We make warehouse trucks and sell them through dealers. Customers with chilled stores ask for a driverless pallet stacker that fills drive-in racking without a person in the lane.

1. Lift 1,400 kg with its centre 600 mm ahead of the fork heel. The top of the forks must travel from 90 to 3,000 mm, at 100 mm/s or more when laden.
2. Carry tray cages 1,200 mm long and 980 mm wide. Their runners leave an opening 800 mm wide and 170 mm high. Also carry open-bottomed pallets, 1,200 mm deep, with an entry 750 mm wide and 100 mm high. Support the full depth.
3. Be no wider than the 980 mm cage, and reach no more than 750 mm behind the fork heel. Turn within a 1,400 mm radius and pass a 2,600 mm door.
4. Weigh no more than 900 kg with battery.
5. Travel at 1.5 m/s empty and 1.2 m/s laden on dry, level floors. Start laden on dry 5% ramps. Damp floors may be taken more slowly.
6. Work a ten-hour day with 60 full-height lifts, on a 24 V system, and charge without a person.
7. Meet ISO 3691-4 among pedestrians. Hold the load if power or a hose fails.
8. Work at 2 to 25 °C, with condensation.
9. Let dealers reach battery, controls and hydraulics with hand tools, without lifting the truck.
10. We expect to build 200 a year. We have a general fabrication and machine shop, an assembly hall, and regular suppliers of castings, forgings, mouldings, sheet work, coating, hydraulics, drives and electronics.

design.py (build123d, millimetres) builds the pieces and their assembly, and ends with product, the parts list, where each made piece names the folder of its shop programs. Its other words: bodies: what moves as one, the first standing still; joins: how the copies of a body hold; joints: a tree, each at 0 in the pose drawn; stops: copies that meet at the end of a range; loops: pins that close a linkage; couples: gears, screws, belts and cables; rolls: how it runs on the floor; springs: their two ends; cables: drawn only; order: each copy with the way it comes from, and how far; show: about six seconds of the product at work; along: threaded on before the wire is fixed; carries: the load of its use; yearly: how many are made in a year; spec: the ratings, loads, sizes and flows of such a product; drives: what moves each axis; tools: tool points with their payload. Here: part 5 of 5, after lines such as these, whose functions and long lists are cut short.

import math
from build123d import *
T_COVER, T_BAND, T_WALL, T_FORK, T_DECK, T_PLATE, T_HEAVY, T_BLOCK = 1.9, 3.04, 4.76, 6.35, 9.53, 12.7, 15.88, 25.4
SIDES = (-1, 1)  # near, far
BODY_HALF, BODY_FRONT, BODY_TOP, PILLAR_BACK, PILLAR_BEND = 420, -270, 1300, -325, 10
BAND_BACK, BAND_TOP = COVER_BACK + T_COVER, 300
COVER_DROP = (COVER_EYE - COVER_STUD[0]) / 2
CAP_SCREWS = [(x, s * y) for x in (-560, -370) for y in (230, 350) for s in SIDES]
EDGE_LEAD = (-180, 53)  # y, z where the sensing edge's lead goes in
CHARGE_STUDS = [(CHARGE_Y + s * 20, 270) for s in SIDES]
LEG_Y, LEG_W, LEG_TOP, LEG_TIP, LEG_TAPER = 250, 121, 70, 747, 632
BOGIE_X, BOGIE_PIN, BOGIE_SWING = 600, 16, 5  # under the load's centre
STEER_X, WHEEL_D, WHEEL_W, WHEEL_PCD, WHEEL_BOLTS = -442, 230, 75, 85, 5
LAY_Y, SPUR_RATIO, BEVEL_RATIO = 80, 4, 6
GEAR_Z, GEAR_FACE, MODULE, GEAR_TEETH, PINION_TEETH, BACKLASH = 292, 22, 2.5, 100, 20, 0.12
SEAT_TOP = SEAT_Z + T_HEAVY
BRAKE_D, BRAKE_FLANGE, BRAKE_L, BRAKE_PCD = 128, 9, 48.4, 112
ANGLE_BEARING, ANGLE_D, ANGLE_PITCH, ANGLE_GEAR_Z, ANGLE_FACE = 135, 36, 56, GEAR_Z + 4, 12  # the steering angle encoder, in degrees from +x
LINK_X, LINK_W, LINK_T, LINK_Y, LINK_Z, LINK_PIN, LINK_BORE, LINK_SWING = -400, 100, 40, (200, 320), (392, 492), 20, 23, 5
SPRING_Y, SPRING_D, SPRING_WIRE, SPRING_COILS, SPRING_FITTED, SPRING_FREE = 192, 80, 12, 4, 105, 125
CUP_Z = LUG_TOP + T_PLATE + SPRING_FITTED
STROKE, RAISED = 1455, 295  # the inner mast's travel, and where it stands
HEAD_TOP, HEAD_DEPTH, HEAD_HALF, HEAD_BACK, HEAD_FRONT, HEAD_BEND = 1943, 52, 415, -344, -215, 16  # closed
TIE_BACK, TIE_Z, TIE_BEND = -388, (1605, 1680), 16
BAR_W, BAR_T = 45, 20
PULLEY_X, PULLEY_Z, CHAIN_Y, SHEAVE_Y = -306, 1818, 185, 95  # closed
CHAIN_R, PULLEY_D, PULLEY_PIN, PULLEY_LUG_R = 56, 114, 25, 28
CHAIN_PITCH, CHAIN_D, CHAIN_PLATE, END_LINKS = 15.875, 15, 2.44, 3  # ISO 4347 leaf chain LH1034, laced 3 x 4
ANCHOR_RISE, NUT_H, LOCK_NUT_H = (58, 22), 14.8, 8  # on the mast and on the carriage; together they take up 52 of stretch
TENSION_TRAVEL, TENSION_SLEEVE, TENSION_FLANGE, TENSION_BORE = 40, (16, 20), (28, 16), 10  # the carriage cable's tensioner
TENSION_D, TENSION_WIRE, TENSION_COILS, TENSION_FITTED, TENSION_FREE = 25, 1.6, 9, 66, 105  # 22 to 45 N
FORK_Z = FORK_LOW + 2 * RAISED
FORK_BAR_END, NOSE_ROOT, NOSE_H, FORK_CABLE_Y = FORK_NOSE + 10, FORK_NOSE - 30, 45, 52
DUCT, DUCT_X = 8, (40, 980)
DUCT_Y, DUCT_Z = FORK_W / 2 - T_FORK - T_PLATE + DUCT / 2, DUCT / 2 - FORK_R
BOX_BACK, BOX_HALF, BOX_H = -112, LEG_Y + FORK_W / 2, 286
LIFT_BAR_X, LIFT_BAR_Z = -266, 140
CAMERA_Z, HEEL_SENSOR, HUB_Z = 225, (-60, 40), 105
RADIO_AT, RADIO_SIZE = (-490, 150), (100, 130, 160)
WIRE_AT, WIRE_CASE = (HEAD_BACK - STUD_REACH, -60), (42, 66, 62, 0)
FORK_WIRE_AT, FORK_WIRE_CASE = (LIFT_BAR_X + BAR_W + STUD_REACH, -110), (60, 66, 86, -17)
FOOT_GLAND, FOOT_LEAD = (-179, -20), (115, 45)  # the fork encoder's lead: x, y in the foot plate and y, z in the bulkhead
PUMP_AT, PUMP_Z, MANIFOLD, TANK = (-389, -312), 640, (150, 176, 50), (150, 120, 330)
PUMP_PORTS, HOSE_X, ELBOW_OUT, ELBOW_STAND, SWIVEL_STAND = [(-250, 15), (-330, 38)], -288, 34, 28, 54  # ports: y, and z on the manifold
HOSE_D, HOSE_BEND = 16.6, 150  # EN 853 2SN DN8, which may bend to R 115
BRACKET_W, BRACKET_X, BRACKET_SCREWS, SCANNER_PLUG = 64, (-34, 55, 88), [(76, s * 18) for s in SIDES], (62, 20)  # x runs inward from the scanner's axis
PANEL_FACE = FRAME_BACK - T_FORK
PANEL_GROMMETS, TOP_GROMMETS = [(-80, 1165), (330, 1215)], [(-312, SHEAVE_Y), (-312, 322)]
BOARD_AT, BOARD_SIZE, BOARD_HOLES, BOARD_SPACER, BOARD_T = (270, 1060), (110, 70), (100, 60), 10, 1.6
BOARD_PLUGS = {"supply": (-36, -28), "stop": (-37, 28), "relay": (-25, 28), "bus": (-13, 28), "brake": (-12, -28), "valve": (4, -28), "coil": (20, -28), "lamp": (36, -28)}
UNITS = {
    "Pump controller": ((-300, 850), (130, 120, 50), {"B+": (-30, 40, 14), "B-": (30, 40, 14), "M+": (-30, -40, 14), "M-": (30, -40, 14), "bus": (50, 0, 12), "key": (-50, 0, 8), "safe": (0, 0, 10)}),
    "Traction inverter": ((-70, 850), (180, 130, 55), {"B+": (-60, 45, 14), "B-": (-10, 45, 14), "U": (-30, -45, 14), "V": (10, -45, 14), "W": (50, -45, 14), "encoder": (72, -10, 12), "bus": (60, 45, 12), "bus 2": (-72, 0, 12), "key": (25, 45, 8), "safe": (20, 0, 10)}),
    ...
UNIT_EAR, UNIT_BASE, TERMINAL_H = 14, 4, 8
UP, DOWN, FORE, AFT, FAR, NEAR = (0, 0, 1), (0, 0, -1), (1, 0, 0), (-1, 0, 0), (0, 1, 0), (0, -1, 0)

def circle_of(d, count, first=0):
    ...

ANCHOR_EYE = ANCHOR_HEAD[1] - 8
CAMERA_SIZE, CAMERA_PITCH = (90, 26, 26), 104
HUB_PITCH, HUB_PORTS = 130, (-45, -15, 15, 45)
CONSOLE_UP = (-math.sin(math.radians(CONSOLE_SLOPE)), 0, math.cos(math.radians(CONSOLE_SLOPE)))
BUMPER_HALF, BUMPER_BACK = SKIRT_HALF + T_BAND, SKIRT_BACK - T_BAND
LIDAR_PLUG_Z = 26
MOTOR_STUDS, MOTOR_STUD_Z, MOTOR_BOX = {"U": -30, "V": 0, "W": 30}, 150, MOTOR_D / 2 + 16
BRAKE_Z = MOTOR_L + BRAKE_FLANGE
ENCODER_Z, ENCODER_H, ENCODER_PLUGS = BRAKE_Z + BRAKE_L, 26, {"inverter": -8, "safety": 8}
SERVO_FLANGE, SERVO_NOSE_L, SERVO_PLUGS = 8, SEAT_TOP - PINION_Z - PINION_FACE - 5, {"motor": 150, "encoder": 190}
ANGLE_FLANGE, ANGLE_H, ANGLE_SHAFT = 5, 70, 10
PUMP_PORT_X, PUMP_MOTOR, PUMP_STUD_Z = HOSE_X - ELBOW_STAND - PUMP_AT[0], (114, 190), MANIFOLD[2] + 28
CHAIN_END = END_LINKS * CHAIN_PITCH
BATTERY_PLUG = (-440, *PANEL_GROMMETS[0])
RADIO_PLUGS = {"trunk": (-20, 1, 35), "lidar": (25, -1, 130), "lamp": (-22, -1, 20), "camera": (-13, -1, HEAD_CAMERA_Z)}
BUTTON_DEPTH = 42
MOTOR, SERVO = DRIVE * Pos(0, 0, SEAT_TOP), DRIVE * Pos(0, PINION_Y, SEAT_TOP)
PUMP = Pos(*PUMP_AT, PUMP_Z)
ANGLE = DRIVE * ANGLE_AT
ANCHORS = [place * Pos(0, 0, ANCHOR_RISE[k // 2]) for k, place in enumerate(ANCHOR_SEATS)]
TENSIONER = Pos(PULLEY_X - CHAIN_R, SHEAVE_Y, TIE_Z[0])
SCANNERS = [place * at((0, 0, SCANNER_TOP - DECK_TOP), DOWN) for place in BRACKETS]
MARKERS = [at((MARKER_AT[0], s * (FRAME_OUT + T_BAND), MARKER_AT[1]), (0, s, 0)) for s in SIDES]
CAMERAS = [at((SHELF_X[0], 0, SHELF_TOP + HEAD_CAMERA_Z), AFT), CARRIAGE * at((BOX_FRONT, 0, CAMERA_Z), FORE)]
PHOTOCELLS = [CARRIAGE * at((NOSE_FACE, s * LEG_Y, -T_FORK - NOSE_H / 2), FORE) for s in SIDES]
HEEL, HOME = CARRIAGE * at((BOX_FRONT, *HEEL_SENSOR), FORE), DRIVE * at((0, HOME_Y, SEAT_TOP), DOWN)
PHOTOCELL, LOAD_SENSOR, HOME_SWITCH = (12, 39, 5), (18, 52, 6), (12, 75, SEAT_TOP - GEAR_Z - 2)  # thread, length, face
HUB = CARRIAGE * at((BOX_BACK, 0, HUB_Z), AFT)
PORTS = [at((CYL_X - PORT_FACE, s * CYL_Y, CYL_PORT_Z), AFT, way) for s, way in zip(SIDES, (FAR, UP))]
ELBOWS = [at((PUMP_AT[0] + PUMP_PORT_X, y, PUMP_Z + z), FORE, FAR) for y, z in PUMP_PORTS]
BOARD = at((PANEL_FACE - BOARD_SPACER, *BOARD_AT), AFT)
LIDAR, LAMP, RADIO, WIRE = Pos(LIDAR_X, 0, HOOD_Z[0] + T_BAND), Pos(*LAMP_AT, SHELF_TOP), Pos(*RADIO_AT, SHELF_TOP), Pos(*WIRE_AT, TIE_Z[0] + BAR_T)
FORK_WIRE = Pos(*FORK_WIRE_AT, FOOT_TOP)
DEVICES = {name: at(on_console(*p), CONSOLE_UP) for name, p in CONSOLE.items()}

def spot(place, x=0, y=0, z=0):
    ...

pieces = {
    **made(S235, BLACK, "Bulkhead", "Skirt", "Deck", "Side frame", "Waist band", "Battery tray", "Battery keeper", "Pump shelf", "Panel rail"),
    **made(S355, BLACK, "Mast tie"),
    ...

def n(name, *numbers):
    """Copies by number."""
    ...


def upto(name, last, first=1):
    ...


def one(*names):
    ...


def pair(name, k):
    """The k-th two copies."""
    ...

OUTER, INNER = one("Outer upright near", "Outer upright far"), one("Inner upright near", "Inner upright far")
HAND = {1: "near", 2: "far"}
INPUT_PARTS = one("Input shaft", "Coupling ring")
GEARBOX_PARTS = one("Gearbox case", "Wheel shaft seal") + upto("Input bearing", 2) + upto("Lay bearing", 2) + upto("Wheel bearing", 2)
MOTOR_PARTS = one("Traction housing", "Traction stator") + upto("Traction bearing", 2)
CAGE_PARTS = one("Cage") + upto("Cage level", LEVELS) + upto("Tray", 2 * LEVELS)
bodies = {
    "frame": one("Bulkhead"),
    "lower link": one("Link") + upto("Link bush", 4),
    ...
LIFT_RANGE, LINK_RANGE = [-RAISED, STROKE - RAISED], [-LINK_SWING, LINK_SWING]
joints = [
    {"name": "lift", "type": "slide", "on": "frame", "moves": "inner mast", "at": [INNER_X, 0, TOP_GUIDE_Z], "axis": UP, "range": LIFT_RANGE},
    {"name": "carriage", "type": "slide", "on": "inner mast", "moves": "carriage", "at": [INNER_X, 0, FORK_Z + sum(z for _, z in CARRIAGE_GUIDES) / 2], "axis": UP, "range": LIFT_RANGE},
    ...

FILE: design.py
stops = [
    *[{"joint": "lift", "at": end, "between": one("Lift rod", "Lift barrel")} for end in LIFT_RANGE],
    {"joint": "lift", "at": LIFT_RANGE[0], "between": one("Carriage cheek", "Foot plate")},
    *[{"joint": "tensioner", "at": end, "between": one(name, "Anchor bar")} for end, name in ((0, "Tension circlip"), (TENSION_TRAVEL, "Tension sleeve"))],
    {"joint": "suspension", "at": LINK_SWING, "between": one("Link", "Link stop")},
    {"joint": "suspension", "at": -LINK_SWING, "between": ["Link-2", "Link stop-2"]},
    *[{"joint": f"{HAND[k]} bogie", "at": end, "between": n("Rocker", 2 * k) + n(name, k)} for k in HAND for end, name in ((BOGIE_SWING, "Leg top"), (-BOGIE_SWING, "Leg nose"))],
]
couples = [
    {"follows": "carriage", "drive": "lift", "ratio": 1, "cable": True},
    {"follows": "pinion", "drive": "steering", "ratio": -GEAR_TEETH / PINION_TEETH, "between": one("Steering pinion", "Ring gear")},
    {"follows": "angle pinion", "drive": "steering", "ratio": -GEAR_TEETH / PINION_TEETH, "between": one("Angle pinion", "Ring gear")},
    {"follows": "lay shaft", "drive": "traction", "ratio": BEVEL_RATIO, "between": one("Lay shaft", "Wheel shaft"), "unit": True},
    {"follows": "traction rotor", "drive": "lay shaft", "ratio": -SPUR_RATIO, "between": one("Input shaft", "Lay shaft"), "unit": True},
    *[{"follows": f"{HAND[k]} top roller", "drive": "lift", "between": n("Top roller", k) + n("Mast rail", k), "friction": True} for k in HAND],
    *[{"follows": f"guide roller {k}", "drive": "lift", "between": n("Guide roller", k) + [OUTER[k - 1]], "friction": True} for k in HAND],
    *[{"follows": f"guide roller {k}", "drive": "carriage", "between": n("Guide roller", k) + [INNER[k > 4]], "friction": True} for k in range(3, 7)],
]


# ================================================================ joins; steel is MAG welded
def join(kind, these, *those):
    return [[a, b, kind] for a in these for group in those for b in group]


BAND_NUTS, LIP_NUTS, CAP_NUTS, PANEL_NUTS, BATTERY_NUTS = (upto("Weld nut", last, first) for first, last in ((1, 3), (4, 6), (7, 14), (15, 17), (18, 19)))
joins = [
    *join("weld", one("Bulkhead"), upto("Leg side", 4), one("Foot plate", "Skirt", "Battery tray", "Pump shelf", "Top plate"), *[upto(name, 2) for name in ("Base corner", "Deck", "Side frame", "Mast stay")]),
    *join("weld", one("Foot plate"), upto("Leg side", 4), one("Base bar"), OUTER, *[upto(name, 2) for name in ("Leg top", "Base corner", "Foot block", "Mast gusset", "Mast stay", "Pedestal")]),
    *join("weld", one("Base bar"), n("Leg side", 2, 3)),
    *join("weld", one("Skirt", "Waist band"), upto("Deck", 2)),
    *join("weld", upto("Side frame", 2), one("Waist band", "Panel rail", "Top plate")),
    *join("weld", upto("Tower", 2), n("Deck", 2), n("Side frame", 2), upto("Link stop", 2), one("Spring bridge", "Battery tray")),
    *join("weld", one("Pump shelf"), one("Side frame")),
    *join("weld", one("Waist band"), BAND_NUTS),
    *join("weld", one("Top plate"), upto("Mast stay", 2), LIP_NUTS, CAP_NUTS),
    *join("weld", one("Battery tray"), one("Battery keeper"), PANEL_NUTS, BATTERY_NUTS),
    *join("weld", one("Mast tie"), upto("Barrel pad", 2), upto("Mast stay", 2)),
    *join("weld", OUTER, one("Mast tie", "Mast shelf")),
    *join("weld", one("Mast tie"), one("Anchor bar")),  # stitched on both sides, from the middle out
    *join("weld", upto("Seat lug", 2), one("Drive seat", "Spring plate")),
    *join("weld", one("Spring pilot"), one("Spring plate")),
    *join("weld", one("Crosshead plate"), INNER, one("Crosshead band", "Crosshead rib"), upto("Pulley lug", 6)),
    *join("weld", one("Crosshead rib"), one("Crosshead band"), upto("Pulley lug", 6)),
    *join("weld", one("Carriage front", "Carriage back"), upto("Fork", 2), upto("Carriage side", 2), one("Carriage top")),
    *join("weld", upto("Carriage side", 2), one("Carriage top")),
    *join("weld", upto("Carriage cheek", 2), one("Carriage back", "Carriage top", "Lift bar")),
    *join("weld", one("Scanner post"), one("Post foot", "Scanner hood")),
    *join("glue", one("Safety edge"), one("Bumper band")),
    *join("glue", one("Rating plate"), one("Side panel")),
    *join("glue", upto("Battery slide", 2), one("Battery tray")),
    *join("glue", one("Cover trim near", "Cover trim far"), one("Red cover")),
    *join("snap", upto("Cover handle", 2), one("Red cover")),
    *join("snap", one("Tension circlip"), one("Tension sleeve")),
    *join("press", one("Encoder disc"), one("Traction rotor")),  # its own collar clamps it
    *join("press", one("Coupling hub"), one("Traction rotor")),  # the key carries the torque
    *[[f"{name} circlip-{k}", f"{name} pin-{k}", "snap"] for name, count in (("Bogie", 2), ("Link", 4), ("Pulley", 3), ("Anchor", 4)) for k in range(1, count + 1)],
    *join("press", pair("Link pin", 1), one("Tower")),
    *join("press", pair("Link pin", 2), one("Seat lug")),
    *[[f"Bogie pin-{k}", f"Leg side-{side}", "press"] for k, side in zip(HAND, (1, 4))],
    *[[f"Pulley pin-{k}", f"Pulley lug-{lug}", "press"] for k, lug in enumerate((1, 4, 5), 1)],
    *[[f"Chain keeper-{k}", lug, "press"] for k in (1, 2, 3) for lug in pair("Pulley lug", k)],
    *join("rests", one("Cage"), upto("Fork", 2)),
]
for k in HAND:
    joins += [
        *join("weld", pair("Leg side", k), n("Leg top", k), n("Leg floor", k), n("Leg nose", k), n("Leg block", k)),
        *join("weld", n("Leg block", k), n("Leg floor", k)),
        *join("weld", n("Leg side", 3 * k - 2), n("Foot block", k), n("Base corner", k)),
        *join("weld", n("Foot block", k), n("Base corner", k)),
        *join("weld", n("Pedestal", k), n("Cylinder seat", k)),
        *join("weld", n("Mast gusset", k) + n("Mast stay", k) + n("Barrel pad", k), [OUTER[k - 1]]),
        *join("weld", [INNER[k - 1]], n("Mast rail", k), n("Roller stub", k)),
        *join("weld", n("Crosshead gusset", k), one("Crosshead plate", "Crosshead rib"), [INNER[k - 1]]),
        *join("weld", n("Carriage cheek", k), pair("Roller stub", k + 1)),
        *join("weld", n("Fork", k), pair("Fork bar", k), n("Fork nose", k), n("Carriage side", k)),
        *join("weld", n("Fork nose", k), pair("Fork bar", k)),
        *join("glue", n("Cable duct", k), n("Fork bar", 2 * k)),
        *join("press", n("Top race", k), n("Top stub", k)),
        *join("press", n("Stub dowel", k), n("Top stub", k), [OUTER[k - 1]]),
        *join("press", n("Chain pulley", k), pair("Pulley outer ring", k)),
        *join("press", n("Link", k), upto("Link bush", 4 * k, 4 * k - 3)),
    ]
for k in range(1, 5):
    joins += [
        *join("press", n("Rocker bush", k), n("Rocker", k)),
        *join("press", n("Roller hub", k), pair("Roller outer ring", k)),
        *join("press", n("Roller axle", k), pair("Roll pin", k)),
    ]
joins += [[f"Guide race-{k}", f"Roller stub-{k}", "press"] for k in range(1, 7)]


# ================================================================ order of assembly
# Screws of the drive, castors, cylinders and mast go in with thread-locking compound.
def put(copies, way=None, travel=60):
    return {"put": copies, **({"from": list(way), "travel": travel} if way else {})}


def thread_in(copies, *moves):
    return {"put": copies, "path": [list(move) for move in moves]}


def group(name, steps, way, travel=None):
    """Built aside, then put in along one way or along several moves."""
    return [{"group": name, "steps": steps}, put([f"@{name}"], way, travel) if travel else thread_in([f"@{name}"], *way)]


OUT, IN = {1: NEAR, 2: FAR}, {1: FAR, 2: NEAR}


def leg(k):
    a, b = pair("Leg side", k)
    return group(f"{HAND[k]} leg", [put([a]), put(n("Leg floor", k), FAR), put([b], FAR), put(n("Leg block", k), UP), put(n("Leg top", k) + n("Leg nose", k), UP)], FORE, 100)


def bogie(k):
    def rocker(j, way):
        return group(f"rocker {j}", [put(n("Rocker", j)), put(n("Rocker bush", j), way, 20)], way, 20)

    steps = [put(n("Rocker", 2 * k - 1)), put(n("Rocker bush", 2 * k - 1), NEAR, 20), put(pair("Roller axle", k), FAR, 20)]
    for j in (2 * k - 1, 2 * k):
        bearing = lambda i: n("Roller inner ring", i) + n("Roller outer ring", i)
        roller = [put(n("Roller hub", j) + n("Roller tyre", j)), put(bearing(2 * j - 1), NEAR, 20), put(n("Roller sleeve", j), FAR, 70), put(bearing(2 * j), FAR, 20)]
        steps += [put(n("Roller shim", 2 * j - 1), FAR, 100), *group(f"roller {j}", roller, FAR, 100), put(n("Roller shim", 2 * j), FAR, 20)]
    steps += [*rocker(2 * k, FAR), put(upto("Roll pin", 4 * k, 4 * k - 3), UP, 40)]
    return [*group(f"{HAND[k]} bogie", steps, DOWN, 80), put(n("Bogie pin", k), OUT[k], 135), put(n("Bogie circlip", k), IN[k], 10)]


def link(k):
    return group(f"link {k}", [put(n("Link", k)), put(pair("Link bush", 2 * k - 1), AFT, 30), put(pair("Link bush", 2 * k), FORE, 30)], FAR, 260)


def pulley(k):
    bearing = lambda i: n("Pulley inner ring", i) + n("Pulley outer ring", i)
    steps = [put(n("Chain pulley", k)), put(bearing(2 * k - 1), OUT[k], 20), put(n("Pulley shim", 3 * k - 1), IN[k], 30), put(bearing(2 * k), IN[k], 20),
             put(n("Pulley shim", 3 * k - 2), OUT[k], 10), put(n("Pulley shim", 3 * k), IN[k], 10)]
    return [*group(f"{HAND[k]} pulley", steps, DOWN, 100), put(n("Pulley pin", k), OUT[k], 75), put(n("Pulley circlip", k), IN[k], 8), put(n("Chain keeper", k), OUT[k], 70)]


def anchors(k):
    steps = []
    for j in (2 * k - 1, 2 * k):
        steps += group(f"anchor {j}", [put(n("Chain anchor", j)), put(n("Anchor lock nut", j), DOWN, 100), put(n("Chain end", j), UP, 30), put(n("Anchor pin", j), NEAR, 35), put(n("Anchor circlip", j), FAR, 6)], UP, 105 - ANCHOR_RISE[k - 1])
    return [*steps, put(pair("Anchor nut", k), DOWN, 60)]


def scanner(k):
    inward = (math.sqrt(0.5), -SIDES[k - 1] * math.sqrt(0.5), 0)
    steps = [put(n("Scanner bracket", k)), put(n("Safety scanner", k) + n("Scanner window", k), [-v for v in inward], 100), put(upto("Scanner screw", 4 * k, 4 * k - 3), UP, 15)]
    way = (0, 0, 170), (-250, 0, 0)
    return [*group(f"{HAND[k]} scanner", steps, way), thread_in(pair("Bracket screw", k), *way)]


def guide(*numbers):
    return [put(copies, way, 40) for j, way in numbers for copies in (n("Guide shim", j), n("Guide race", j) + n("Guide roller", j))]

chassis = [
    put(one("Bulkhead")), *leg(1), *leg(2), put(one("Base bar"), UP), put(upto("Base corner", 2), UP), put(upto("Foot block", 2), UP), put(one("Foot plate"), FORE, 160), put(one("Skirt"), AFT), put(upto("Deck", 2), DOWN, 160),
    *group("tower", [put(one("Spring bridge")), put(upto("Tower", 2), UP, 20), put(upto("Link stop", 2), NEAR, 30)], UP, 100),
    put(upto("Side frame", 2), UP, 100), *group("band", [put(one("Waist band")), put(BAND_NUTS, FORE, 10)], UP, 100),
    *group("tray", [put(one("Battery tray")), put(PANEL_NUTS, FORE, 10), put(BATTERY_NUTS, DOWN, 10), put(one("Battery keeper"), UP, 20)], [(0, 0, 60), (-220, 0, 0)]),
    put(one("Pump shelf"), AFT, 220), put(one("Panel rail"), AFT), *group("top", [put(one("Top plate")), put(LIP_NUTS, FORE, 10), put(CAP_NUTS, DOWN, 10)], UP, 60),
    put(OUTER, UP), put(upto("Mast gusset", 2) + upto("Mast stay", 2), UP), put(upto("Pedestal", 2), UP), put(upto("Cylinder seat", 2), UP), put(one("Mast tie"), AFT), put(one("Anchor bar"), DOWN), put(one("Mast shelf"), AFT, 100),
    *[put(n("Barrel pad", k), OUT[k], 20) for k in HAND],
    *[put(pair("Pillar screw", k), OUT[k], 15) for k in HAND], put(upto("Nose screw", 2), UP, 15),
]
# The hub is pressed on with a depth stop while the shaft's brake end stands on the anvil, so the bearings carry none of the force.
# As the motor is lowered, its shaft is turned until the hub's pins drop into the elastic ring.
traction_motor = [put(MOTOR_PARTS + one("Traction rotor")), put(one("Coupling hub"), DOWN, 40)]
drive = [
    put(one("Drive seat")), put(upto("Seat lug", 2), UP), *group("spring seat", [put(one("Spring plate")), put(one("Spring pilot"), UP, 20)], UP, 30),
    put(one("Slewing outer ring", "Slewing inner ring"), DOWN), put(upto("Slewing screw", 12), DOWN), put(one("Ring gear"), DOWN), put(upto("Ring gear screw", 12), DOWN),
    put(GEARBOX_PARTS + INPUT_PARTS + one("Lay shaft", "Wheel shaft"), DOWN, 80), put(upto("Gearbox screw", 6), UP, 90), put(one("Drive wheel", "Drive tyre"), NEAR, 80), put(upto("Wheel screw", WHEEL_BOLTS), NEAR),
    put(one("Steering servo", "Steering shaft"), UP, 90), put(upto("Servo screw", 4), UP, 30), put(one("Steering pinion"), DOWN, 40), put(one("Pinion washer"), DOWN, 10), put(one("Pinion screw"), DOWN, 25),
    put(one("Home switch"), UP, 80), put(one("Sensor nut"), UP, 45), *group("traction motor", traction_motor, UP, 70), put(upto("Motor screw", 4), UP, 30), put(one("Brake flange", "Brake body", "Brake plate", "Brake disc"), UP, 90),
    put(one("Encoder case", "Encoder disc"), UP, 30), put(upto("Brake screw", 3), UP, 80), put(one("Drive spring"), UP, 30), put(one("Spring cup"), UP, 30),
    put(one("Angle encoder", "Angle pinion"), (*circle_of(2, 1, ANGLE_BEARING)[0], 0)), put(upto("Angle screw", 2), UP, 20),
]
carriage = [
    put(one("Carriage back")),
    *[step for k in HAND for step in group(f"{HAND[k]} fork", [put(n("Fork", k)), put(pair("Fork bar", k), DOWN), put(n("Fork nose", k), DOWN)], DOWN, 80)],
    put(one("Carriage front"), UP, 80), put(upto("Carriage side", 2), UP, 300), put(one("Carriage top"), UP),
    *[step for k in HAND for step in group(f"{HAND[k]} cheek", [put(n("Carriage cheek", k)), put(pair("Roller stub", k + 1), OUT[k], 20)], AFT, 60)],
    put(one("Lift bar"), AFT), *guide((3, NEAR), (4, NEAR), (5, FAR), (6, FAR)),
    *[thread_in(n("Cable duct", k), (0, -20, 0), (0, 0, -80)) for k in HAND],
    put(upto("Photocell", 2) + one("Load sensor") + n("Depth camera", 2), FORE, 70), put(pair("Camera screw", 2) + n("Sensor nut", 2, 3) + one("Load sensor nut"), FORE, 15), put(one("Sensor hub"), AFT, 30), put(upto("Hub screw", 2), AFT, 20), *anchors(2),
    put(n("Cable gland", 2), UP, 20), put(n("Wire stud", 2), FORE, 15), put(upto("Plug screw", 4), UP, 15), *[put(n("Plug screw", 4 + k), OUT[k], 15) for k in HAND],
]
mast = [
    put(one("Crosshead plate")), put(one("Crosshead rib"), DOWN), put(upto("Crosshead gusset", 2), DOWN), put(upto("Pulley lug", 6), DOWN), put(one("Crosshead band"), DOWN, 160),
    *[step for k in HAND for step in group(f"{HAND[k]} inner upright", [put([INNER[k - 1]]), put(n("Mast rail", k) + n("Roller stub", k), OUT[k], 20)], DOWN, 60)],
    *pulley(1), *pulley(2), put(one("Cable sheave"), DOWN, 100), put(n("Pulley pin", 3), NEAR, 75), put(n("Pulley circlip", 3), FAR, 8), put(n("Chain keeper", 3), NEAR, 70), put(one("Wire stud"), AFT, 15),
    *guide((1, NEAR), (2, FAR)), *group("carriage", carriage, DOWN, 750), put(one("Lower tie"), AFT, 30), put(upto("Tie screw", 4), AFT, 30),
]
panel = [
    put(one("Electrical panel")), put(upto("Panel grommet", 2), AFT, 15), put(one(*UNITS), AFT, 20), put(upto("Unit screw", 4 * len(UNITS)), AFT, 15),
    put(upto("Board spacer", 4), AFT, 15), put(one("Output board"), AFT, 20), put(upto("Board screw", 4), AFT, 20),
]
CONSOLE_DOWN = [-v for v in CONSOLE_UP]
order = [
    *chassis, *bogie(1), *bogie(2),
    put(upto("Castor shim", 2), DOWN, 160), *[put(n("Castor plate", k) + n("Castor fork", k) + n("Castor wheel", k), DOWN, 160) for k in HAND], *[thread_in(n("Castor screw", k, k + 2, k + 4, k + 6), (0, 0, -22), (0, s * 30, 0), (0, 0, -150)) for k, s in zip(HAND, SIDES)],
    *[put(n("Lift barrel", k) + n("Lift rod", k), UP, 1650) for k in HAND],
    *[step for k in HAND for step in (put(pair("Keeper screw", k), OUT[k], 70), put(n("Saddle", k), OUT[k], 80), put(upto("Saddle screw", 4 * k, 4 * k - 3), OUT[k], 20))],
    *[thread_in(copies, (-out, 0, 0), (0, -s * 250, 0), (0, 0, -320)) for k, s in zip(HAND, SIDES) for copies, out in ((n("Port adaptor", k), 32), (n("Swivel elbow", k) + n("Swivel nut", k), 10))],
    put(one("Charging foot", "Charging block") + upto("Charging strip", 2), AFT, 30), put(upto("Charging screw", 4), FORE, 20), put(upto("Cover stud", 4), AFT, 15), put(upto("Stud nut", 4), FORE, 15),
    put(one("Fork encoder") + n("Cable gland", 4), UP, 30), put(pair("Encoder screw", 2), UP, 20), put(n("Top grommet", 3), AFT, 15),
    # The jacking screw stays backed off until the links are pinned, so the spring is free while the drive goes in or comes out.
    # It is set once mast and power pack weigh on the chassis, before the battery covers it.
    put(one("Jacking screw"), UP, 110), put(one("Jacking nut"), DOWN, 40),
    *group("drive", drive, DOWN, 700), *link(1), *link(2), put(upto("Link pin", 4), AFT, 140), put(upto("Link circlip", 4), FORE, 10),
    *group("mast", mast, UP, 1600), put(upto("Rod screw", 2), UP, 40),
    *[step for k in HAND for step in (*group(f"{HAND[k]} top roller", [put(n("Top stub", k)), put(n("Guide shim", 6 + k), IN[k], 40), put(n("Top race", k) + n("Top roller", k), IN[k], 40)], [(0, 0, 90), (150, 0, 0)]), put(n("Stub dowel", k), OUT[k], 20), put(n("Stub screw", k), OUT[k], 45))],
    *anchors(1), put(one("Height encoder"), FORE, 50), put(upto("Encoder screw", 2), UP, 20),
    *group("tensioner", [put(one("Tension sleeve")), put(one("Tension spring"), UP, 100), put(one("Cable gland"), DOWN, 10)], DOWN, 40), put(one("Tension circlip"), UP, 8),
    put(one("Mast screen"), AFT, 30), put(upto("Screen washer", 4), AFT, 10), put(upto("Screen screw", 4), AFT, 45),
    *group("power pack", [put(one("Pump manifold", "Oil tank", "Pump motor")), put(upto("Tank screw", 4), UP, 260), put(upto("Elbow", 2), FORE, 20)], [(0, 0, 10), (-400, 0, 0)]), put(upto("Pump screw", 4), UP, 70),
    *scanner(1), *scanner(2),
    *[step for k, s in zip(HAND, SIDES) for step in (put(n("Marker lamp", k), OUT[k], 35), thread_in(n("Marker nut", k), (0, -s * 30, 0), (0, 0, 100), (-150, 0, 0)))],
    put(upto("Top grommet", 2), UP, 15), put(one("Skirt grommet"), AFT, 15), put(n("Cable gland", 3), DOWN, 20),
    *group("panel", panel, [(-15, 0, 0), (0, 0, -40), (-200, 0, 0)]), put(upto("Panel screw", 6), AFT, 20),
    put(upto("Battery slide", 2), UP, 10), put(one("Battery"), FAR, 650), put(upto("Battery screw", 2), UP, 25), thread_in(one("Battery stop"), (0, 0, -70), (-250, 0, 0)),
    *group("guard", [put(one("Head guard")), put(one("Depth camera"), AFT, 35), put(pair("Camera screw", 1), AFT, 15)], UP, 100), put(upto("Guard screw", 3), UP, 20),
    *group("post", [put(one("Post foot")), put(one("Scanner post"), UP), put(one("Scanner hood"), UP), put(one("Lidar base", "Lidar window"), AFT, 110), put(upto("Lidar screw", 4), DOWN, 20)], UP, 100),
    put(upto("Post screw", 4), UP, 20), put(one("Wireless box"), UP, 100), put(upto("Box screw", 2), UP, 20),
    put(one("Lamp foot", "Lamp neck", "Lamp lens", "Lamp top"), UP, 100), put(one("Lamp nut"), DOWN, 20),
    *[step for k in HAND for step in (put(n("Side panel", k), OUT[k], 30), put(upto("Side screw", 6 * k, 6 * k - 5), OUT[k], 15))], put(one("Rating plate"), NEAR, 10),
    put(upto("Cap spacer", len(CAP_SCREWS)), UP, 20),
    *group("console", [put(one("Top cap")), put(one("Console plate"), DOWN, 130), put(one("Stop button", "Key switch", "Display") + upto("Push button", 2), CONSOLE_UP, 50), put(upto("Device nut", 5), CONSOLE_DOWN, 45)], UP, 60),
    put(upto("Cap washer", len(CAP_SCREWS)), UP, 10), put(upto("Cap screw", len(CAP_SCREWS)), UP, 20),
    *group("cover", [put(one("Red cover")), put(upto("Cover handle", 2), AFT, 25), put(one("Cover trim near", "Cover trim far"), DOWN, 20)], [(0, 0, COVER_DROP), (-250, 0, 0)]), put(upto("Cover screw", 6), AFT, 15),
    *group("bumper", [put(one("Bumper band")), put(one("Safety edge"), AFT, 400)], AFT, 400),
    put(upto("Bumper screw", 3), NEAR, 15), put(upto("Bumper screw", 6, 4), FAR, 15), put(upto("Bumper screw", 10, 7), AFT, 15),
    put(CAGE_PARTS, UP, 200),
]


# ================================================================ cables, hoses and chains
def run(d, finish, *stretches):
    """A cable along straight legs with corners of four diameters; each stretch is (body, point, point, ...)."""
    marks = [(stretch[0], Vector(p)) for stretch in stretches for p in stretch[1:]]
    ways = [(b[1] - a[1]).normalized() for a, b in zip(marks, marks[1:])]
    through = [(*marks[0], ways[0])]
    for (body, corner), before, after in zip(marks[1:], ways, ways[1:]):
        reach = 4 * d * math.tan(math.radians(before.get_angle(after)) / 2)
        through += [(body, corner - before * reach, before), (body, corner + after * reach, after)] if reach > 0.5 else [(body, corner, after)]
    through.append((*marks[-1], ways[-1]))
    kept = [mark for mark, last in zip(through, [None] + through) if last is None or (mark[1] - last[1]).length > 0.5]
    return {"d": d, "finish": finish, "through": [[body, [round(v, 2) for v in p], [round(v, 4) for v in way]] for body, p, way in kept]}


def terminal(name, key):
    (y, z), (_, _, deep), terminals = UNITS[name]
    return Vector(PANEL_FACE - deep - TERMINAL_H, y + terminals[key][0], z + terminals[key][1])


def plug(key):
    return spot(BOARD, *BOARD_PLUGS[key], BOARD_T)


def lifted(point, x):
    """The point moved out to the wiring plane at x."""
    return Vector(x, *list(point)[1:])


def hop(d, finish, a, b, x, body="frame"):
    """From one terminal that faces the red cover to another, in the wiring plane at x."""
    return run(d, finish, ("frame", a, lifted(a, x)), (body, lifted(b, x), b))


def feed(d, finish, end, x, *stretches):
    """From a part of the truck to a terminal on the panel."""
    return run(d, finish, *stretches, ("frame", lifted(end, x), end))


def over_pulley(y):
    arc = [math.radians(a) for a in range(0, 181, 45)]
    return [["inner mast", [PULLEY_X - CHAIN_R * math.cos(a), y, PULLEY_Z + RAISED + CHAIN_R * math.sin(a)], [math.sin(a), 0, math.cos(a)]] for a in arc]


def chain(k):
    a, b = (spot(place, z=ANCHOR_EYE + CHAIN_END + CHAIN_D / 2) for place in ANCHORS[k::2])
    return {"d": CHAIN_D, "finish": "blackened steel", "through": [["frame", list(a), UP], *over_pulley(a.Y), ["carriage", list(b), DOWN]]}


def behind_panel(dy, dz, x):
    """Through the panel's far grommet from the battery bay to the wiring plane."""
    y, z = PANEL_GROMMETS[1][0] + dy, PANEL_GROMMETS[1][1] + dz
    return (-440, y, z), (x, y, z)


def from_console(name, end, x):
    rear = spot(DEVICES[name], z=-BUTTON_DEPTH)
    return feed(4, GREY, end, x, ("frame", rear, spot(DEVICES[name], z=-BUTTON_DEPTH - 20), (x, rear.Y, BODY_TOP - 25)))


def radio_plug(key, out=0):
    x, s, z = RADIO_PLUGS[key]
    return spot(RADIO, x, s * (RADIO_SIZE[1] / 2 + TERMINAL_H + out), z)


def sensor_plug(place, size, out=0):
    return spot(place, z=size[2] - size[1] - 8 - out)


def to_hub(port, z):
    """Through the window of the carriage's back and down to a socket of the hub."""
    socket = spot(HUB, HUB_PORTS[port], 0, 24)
    return (-60, socket.Y, FORK_Z + z), (socket.X - 22, socket.Y, FORK_Z + z), socket + Vector(-22, 0, 0), socket


def photocell_lead(k, port):
    y, under = SIDES[k] * LEG_Y + FORK_CABLE_Y, FORK_Z - T_FORK - 3
    duct = [(x, SIDES[k] * LEG_Y + DUCT_Y, FORK_Z + DUCT_Z) for x in (DUCT_X[1] + 60, DUCT_X[0] - 15)]
    return run(4, GREY, ("carriage", sensor_plug(PHOTOCELLS[k], PHOTOCELL), sensor_plug(PHOTOCELLS[k], PHOTOCELL, 25), *duct, (-25, y, under), (-52, y, under), (-52, y, FORK_Z + 180), *to_hub(port, 180)))


def carriage_cable():
    x, y = TOP_GROMMETS[0]
    socket, drop = spot(HUB, HUB_PORTS[0], 0, 24), (PULLEY_X + CHAIN_R, y, FORK_Z + HUB_Z)
    end = terminal("Network switch", "carriage")
    rising = run(7, SHEATH, ("frame", end, lifted(end, -566), *behind_panel(-8, -7, -566)[::-1], (x, y - 3, 1208), (x, y - 3, 1335), (x - 18, y + 95, 1390)),
                 ("tensioner", (PULLEY_X - CHAIN_R, y, 1450), (PULLEY_X - CHAIN_R, y, TIE_Z[1])))  # the bow is the tensioner's slack
    falling = run(7, SHEATH, ("carriage", Vector(drop) + Vector(0, 0, 90), drop, socket + Vector(-40, 0, 0), socket))
    return {**rising, "through": rising["through"] + over_pulley(y) + falling["through"]}


def hose(k):
    """From the pump along the bulkhead: the near one in a half circle, the far one in a quarter."""
    start, end = spot(ELBOWS[k], ELBOW_OUT, 0, ELBOW_STAND), spot(PORTS[k], ELBOW_OUT, 0, SWIVEL_STAND)
    r, y, turn, last = (HOSE_BEND, end.Y - HOSE_BEND, 90, DOWN) if k else ((start.Z - end.Z) / 2, start.Y, 180, NEAR)
    bend = [((HOSE_X, y + r * math.sin(a), start.Z - r + r * math.cos(a)), (0, math.cos(a), -math.sin(a))) for a in map(math.radians, range(0 if k else 45, turn + 1, 45))]
    return {"d": HOSE_D, "finish": SHEATH, "through": [["frame", list(p), list(way)] for p, way in [(start, FAR), *bend, (end, last)]]}


def draw_wire(place, case, body, top):
    start = spot(place, z=case[2] + 10)
    return {"d": 1, "finish": "steel", "through": [["frame", list(start), UP], [body, [start.X, start.Y, top], UP]]}


def wire_plug(place, case, out=0):
    _, wide, high, off = case
    return spot(place, 13 - off, wide / 2 + TERMINAL_H + out, high - 14)


PLUS, MINUS, ORANGE, GREY, SHEATH, NET = "red rubber", "black rubber", "orange rubber", "grey rubber", "black rubber", "green rubber"
POWER, SIGNAL, T = -596, -578, terminal
BATTERY_AT = Vector(BATTERY_PLUG)
LIDAR_PLUG = spot(LIDAR, 52, 25, LIDAR_PLUG_Z - T_BAND)
CAMERA_PLUGS = [spot(place, -34, 0, -CAMERA_SIZE[2] - 3) for place in CAMERAS]

#   25.6 V, 200 A: battery, plug, isolator, main fuse, contactor, in 25 mm2 to the traction inverter (146 A peak) and the pump controller (130 A); back over the return bar.
#   25.6 V, 40 A: from the contactor through its fuse, in 6 mm2 to the steering drive (20 A, 40 A peak).
#   25.6 V, 5 A: from ahead of the contactor through its fuse and the key switch to the three drives' key inputs, which feed their logic and precharge them before the contactor closes.
#   25.6 V, 100 A: charging block, relay, its fuse, battery. The safety controller closes the relay only at the charger, so the bare strips are dead.
#   24 V, 10 A, isolated, switched by the key: converter to computer, safety controller, switch and output board; the switch passes it on to head and carriage.
# Loads.
#   Traction motor: U, V, W of the inverter; its encoder: the inverter. Pump motor: M+ and M- of its controller. Steering servo, its encoder and the home switch: the steering drive.
#   Brake (1.25 A), lowering valve (1 A) and contactor coil (0.5 A): the output board, which takes their supply through the stop button's first contact and both contacts of the safety relay.
#   Marker lamps: the output board. Lidar, head camera and signal lamp: the wireless box, on the head trunk.
#   Pallet camera: the hub, on the carriage cable. Display: the computer.
# Protective stop, ISO 3691-4.
#   The safety controller reads both scanners, the bumper, the stop button's second contact, start, reset, the contactor's mirror contact, the traction encoder's second output,
#   the angle encoder and both draw-wire encoders. Its two outputs each hold one relay of the safety relay unit, whose feedback loop it tests before each start.
#   Either relay dropping applies the brake, shuts the lowering valve, opens the contactor, and takes away safe torque off and the pump's enable, whatever the output board does.
#   The forks must move twice as far as the mast: if they lag by 10, a chain is slack, and lowering stops.
#   It holds travel to 1.5 m/s empty and 1.2 laden, to 0.9 laden on slopes and cold-store floors, and to 0.3 forks first.
#   Above 0.3 m/s the scanners' protective fields reach 1.3 m past the bumper, which covers the stop from each of these speeds.
#   With the forks above 500 it holds travel to 0.3 m/s, with ramps that fall from 0.2 m/s2 to 0.07 at full height, at which the castors stay down under rated load.
cables = [
    chain(0), chain(1), hose(0), hose(1),
    draw_wire(WIRE, WIRE_CASE, "inner mast", HEAD_TOP + RAISED - 39),
    draw_wire(FORK_WIRE, FORK_WIRE_CASE, "carriage", FORK_Z + LIFT_BAR_Z + BAR_T / 2 - 5),
    hop(10, PLUS, BATTERY_AT + Vector(0, -7, -4), T("Isolator", "in"), POWER),
    hop(10, PLUS, T("Isolator", "out"), T("Fuse box", "in"), POWER),
    hop(10, MINUS, BATTERY_AT + Vector(0, 7, -4), T("Return bar", "in"), POWER),
    hop(5, NET, BATTERY_AT + Vector(0, 0, 9), T("Safety controller", "bus 2"), SIGNAL),
    hop(10, PLUS, T("Fuse box", "out"), T("Contactor", "in"), POWER),
    hop(10, PLUS, T("Contactor", "out"), T("Pump controller", "B+"), POWER),
    hop(10, PLUS, T("Contactor", "out 2"), T("Traction inverter", "B+"), POWER),
    hop(10, MINUS, T("Return bar", "pump"), T("Pump controller", "B-"), POWER - 6),
    hop(10, MINUS, T("Return bar", "traction"), T("Traction inverter", "B-"), POWER),
    hop(5, PLUS, T("Contactor", "out") + Vector(0, 0, 3), T("Fuse box", "aux in"), SIGNAL),
    hop(5, PLUS, T("Fuse box", "aux 2"), T("Steering drive", "B+"), SIGNAL),
    hop(5, MINUS, T("Return bar", "aux 2"), T("Steering drive", "B-"), SIGNAL - 6),
    hop(4, PLUS, T("Fuse box", "aux+"), T("Converter", "in+"), SIGNAL + 6),
    hop(4, MINUS, T("Return bar", "aux-"), T("Converter", "in-"), SIGNAL + 11),
    *[hop(4, PLUS, T("Fuse box", "drives") + Vector(0, 0, dz), T(name, "key"), SIGNAL + 12) for name, dz in (("Pump controller", -4), ("Traction inverter", 0), ("Steering drive", 4))],
    hop(5, ORANGE, T("Safety controller", "relay"), T("Safety relay", "coils"), SIGNAL + 2),
    hop(5, ORANGE, T("Safety relay", "board"), plug("relay"), SIGNAL + 6),
    *[hop(5, ORANGE, T("Safety relay", key), T(name, "safe"), SIGNAL + 2) for key, name in (("pump", "Pump controller"), ("traction", "Traction inverter"), ("steering", "Steering drive"))],
    hop(4, GREY, T("Contactor", "mirror"), T("Safety controller", "mirror"), SIGNAL + 6),
    *[hop(10, ORANGE, T("Traction inverter", key), spot(MOTOR, -MOTOR_BOX - TERMINAL_H, y, MOTOR_STUD_Z), POWER, "drive seat") for key, y in MOTOR_STUDS.items()],
    *[hop(10, finish, T("Pump controller", key), spot(PUMP, -70, s * 20, PUMP_STUD_Z), POWER) for key, finish, s in (("M+", PLUS, -1), ("M-", MINUS, 1))],
    *[feed(10, finish, end, POWER - 6, ("frame", (BAND_BACK + 10, y, z), (-556, y, z), (-562, y, 420), (POWER - 6, y, 560), (POWER - 6, y, 820)))
      for (y, z), finish, end in zip(CHARGE_STUDS, (PLUS, MINUS), (T("Charging relay", "in"), T("Return bar", "charge")))],
    hop(10, PLUS, T("Charging relay", "out"), T("Fuse box", "charge"), POWER - 6),
    hop(4, GREY, T("Safety controller", "charge"), T("Charging relay", "coil"), SIGNAL),
    *[hop(d, ORANGE if key == "motor" else NET, T("Steering drive", key), spot(SERVO, -46, 0, SERVO_PLUGS[key]), x, "drive seat") for key, d, x in (("motor", 8, SIGNAL - 4), ("encoder", 5, SIGNAL + 6))],
    *[hop(5, NET, end, spot(MOTOR, -41, y, ENCODER_Z + 14), SIGNAL + 2, "drive seat") for end, y in zip((T("Traction inverter", "encoder"), T("Safety controller", "wheel")), ENCODER_PLUGS.values())],
    feed(5, NET, T("Safety controller", "angle"), SIGNAL, ("drive seat", spot(ANGLE, z=SEAT_TOP + ANGLE_H), spot(ANGLE, z=SEAT_TOP + 130), lifted(spot(ANGLE, z=SEAT_TOP + 200), SIGNAL))),
    feed(4, GREY, T("Steering drive", "home"), SIGNAL, ("drive seat", sensor_plug(HOME, HOME_SWITCH), sensor_plug(HOME, HOME_SWITCH, 60), lifted(sensor_plug(HOME, HOME_SWITCH, 60), SIGNAL))),
    hop(5, GREY, plug("brake"), spot(MOTOR, -8 - BRAKE_D / 2, 0, BRAKE_Z + 28), SIGNAL + 14, "drive seat"),
    hop(5, GREY, plug("valve"), spot(PUMP, -50 - MANIFOLD[0] / 2, 45, MANIFOLD[2] / 2), SIGNAL + 20),
    hop(4, GREY, plug("coil"), T("Contactor", "coil"), SIGNAL + 6),
    *[feed(4, GREY, plug("lamp") + Vector(0, s * 2.5, 0), SIGNAL - 8, ("frame", spot(place, z=-26), spot(place, z=-50), spot(place, z=-50) + Vector(0, 0, 150), (SIGNAL - 8, s * 340, 560), (SIGNAL - 8, s * 340, 720)))
      for s, place in zip(SIDES, MARKERS)],
    hop(5, PLUS, T("Converter", "out 4"), plug("supply"), SIGNAL + 20),
    hop(5, PLUS, T("Converter", "out 1"), T("Safety controller", "supply"), SIGNAL),
    hop(5, PLUS, T("Converter", "out 2"), T("Computer", "supply"), SIGNAL - 12),
    hop(5, PLUS, T("Converter", "out 3"), T("Network switch", "supply"), SIGNAL + 6),
    hop(5, NET, T("Safety controller", "board"), plug("bus"), SIGNAL),
    hop(5, NET, T("Safety controller", "bus"), T("Steering drive", "bus"), SIGNAL),
    hop(5, NET, T("Safety controller", "bus") + Vector(0, 0, 3), T("Traction inverter", "bus"), SIGNAL - 6),
    hop(5, NET, T("Traction inverter", "bus 2"), T("Pump controller", "bus"), SIGNAL + 6),
    hop(6, NET, T("Computer", "net"), T("Network switch", "net"), SIGNAL + 6),
    hop(6, NET, T("Safety controller", "net"), T("Network switch", "net 2"), SIGNAL - 2),
    *[feed(6, GREY, T("Safety controller", key), SIGNAL - 6, ("frame", *[spot(place, SCANNER_PLUG[0] + out, 0, SCANNER_PLUG[1] - up) for out, up in ((0, 0), (28, 0), (28, 200))], (SIGNAL - 6, s * 250, 560), (SIGNAL - 6, s * 220, 760)))
      for key, s, place in zip(("scan 1", "scan 2"), SIDES, SCANNERS)],
    feed(4, GREY, T("Safety controller", "bumper"), SIGNAL - 10, ("frame", (BUMPER_BACK, *EDGE_LEAD), (SIGNAL - 10, *EDGE_LEAD), (SIGNAL - 10, EDGE_LEAD[0], 700))),
    from_console("stop", plug("stop"), SIGNAL + 12),
    *[from_console(name, T("Safety controller", name), SIGNAL + 4) for name in ("stop", "start", "reset")],
    from_console("key", T("Converter", "key"), SIGNAL - 4),
    from_console("key", T("Fuse box", "key"), SIGNAL + 4),
    from_console("display", T("Computer", "display"), SIGNAL + 12),
    feed(9, SHEATH, T("Network switch", "head"), -572, ("frame", radio_plug("trunk"), (radio_plug("trunk").X, TOP_GROMMETS[1][1], radio_plug("trunk").Z), (*TOP_GROMMETS[1], radio_plug("trunk").Z), (*TOP_GROMMETS[1], 1222), *behind_panel(0, 7, -572))),
    feed(5, SHEATH, T("Safety controller", "height"), SIGNAL,
         ("frame", wire_plug(WIRE, WIRE_CASE), wire_plug(WIRE, WIRE_CASE, 25), lifted(wire_plug(WIRE, WIRE_CASE, 70), TOP_GROMMETS[0][0]), (TOP_GROMMETS[0][0], SHEAVE_Y + 4, 1560), (TOP_GROMMETS[0][0], SHEAVE_Y + 4, 1208), *behind_panel(8, -7, SIGNAL))),
    feed(5, SHEATH, T("Safety controller", "forks"), SIGNAL,
         ("frame", wire_plug(FORK_WIRE, FORK_WIRE_CASE), (*FOOT_GLAND, wire_plug(FORK_WIRE, FORK_WIRE_CASE).Z), (*FOOT_GLAND, FOOT_LEAD[1]), (-215, *FOOT_LEAD), (-298, *FOOT_LEAD), (-298, FOOT_LEAD[0], 600), (SIGNAL, FOOT_LEAD[0], 600))),
    carriage_cable(),
    run(6, SHEATH, ("frame", LIDAR_PLUG, lifted(LIDAR_PLUG, -386), lifted(radio_plug("lidar", 27), -386), radio_plug("lidar", 27), radio_plug("lidar"))),
    run(4, SHEATH, ("frame", CAMERA_PLUGS[0], lifted(CAMERA_PLUGS[0], radio_plug("camera").X), radio_plug("camera"))),
    run(5, SHEATH, ("frame", spot(LAMP, 0, 24, 20), spot(LAMP, 0, 60, 20), radio_plug("lamp", 170), radio_plug("lamp"))),
    photocell_lead(0, 2), photocell_lead(1, 1),
    run(4, GREY, ("carriage", sensor_plug(HEEL, LOAD_SENSOR), sensor_plug(HEEL, LOAD_SENSOR, 22), sensor_plug(HEEL, LOAD_SENSOR, 22) + Vector(0, 0, 120), *to_hub(3, 160)[1:])),
    run(4, GREY, ("carriage", CAMERA_PLUGS[1], lifted(CAMERA_PLUGS[1], BOX_BACK - 11), spot(HUB, 0, 60, 11), spot(HUB, 0, 21, 11))),
]


def lift_to(height):
    """The chains turn their pulleys, and the carriage cable its sheave."""
    return {"lift": height, **dict.fromkeys(("near pulley", "far pulley", "cable sheave"), -round(math.degrees(height / CHAIN_R)))}


PAYLOAD, LOAD_CENTRE = 1400, 600

product = {
    "name": "Driverless fork-over stacker",
    "yearly": 200,
    "pieces": pieces,
    "bodies": bodies,
    "joins": joins,
    "joints": joints,
    "stops": stops,
    "loops": [{"between": ["upper link", "drive seat"], "at": [LINK_X, LINK_Y[0], LINK_Z[1]], "axis": FORE}],
    "couples": couples,
    "springs": [{"copy": "Drive spring-1", "from": ["frame", [LINK_X, SPRING_Y, CUP_Z]], "to": ["drive seat", [LINK_X, SPRING_Y, CUP_Z - SPRING_FITTED]]},
                {"copy": "Tension spring-1", "from": ["frame", list(spot(TENSIONER))], "to": ["tensioner", list(spot(TENSIONER, z=-TENSION_FITTED))]}],
    "rolls": {"along": FORE, "driven_by": "traction",
              "wheels": [["traction", "Drive tyre-1"], *[[f"load roller {k}", f"Roller tyre-{k}"] for k in range(1, 5)], *[[f"{HAND[k]} castor wheel", f"Castor wheel-{k}"] for k in HAND]]},
    "drives": [
        # 4.8 N m rated and 18 peak, x 24 x 0.93
        {"joint": "traction", "by": one("Traction stator", "Traction rotor"), "rated": 107, "peak": 400, "speed": 750, "brake": True, "with": "steering"},
        # 42 N m x 5 x 0.95
        {"joint": "steering", "by": one("Steering servo", "Steering shaft"), "rated": 200, "peak": 400, "speed": 90},
        {"joint": "lift", "by": one("Lift barrel", "Lift rod"), "rated": 36000, "peak": 40000, "speed": 58, "brake": True},
    ],
    "tools": [{"on": "Fork-1", "at": [LOAD_CENTRE, 0, FORK_Z], "payload_kg": PAYLOAD}],
    "carries": [{"on": upto("Fork", 2), "newtons": round(PAYLOAD * 9.81)}],
    "cables": cables,
    "order": order,
    "show": [
        {"move": {"steering": 60}, "seconds": 0.6}, {"move": {"steering": -60}, "seconds": 0.9}, {"move": {"steering": 0}, "seconds": 0.5},
        {"move": {"traction": 300}, "seconds": 1.2}, {"move": lift_to(STROKE - RAISED), "seconds": 1.8}, {"move": {"traction": 450}, "seconds": 0.7},
        {"move": {"traction": 0, **lift_to(0)}, "seconds": 1.8},
    ],
    "spec": {"grams": 740000, "volts": 24, "run_hours": 10},
}
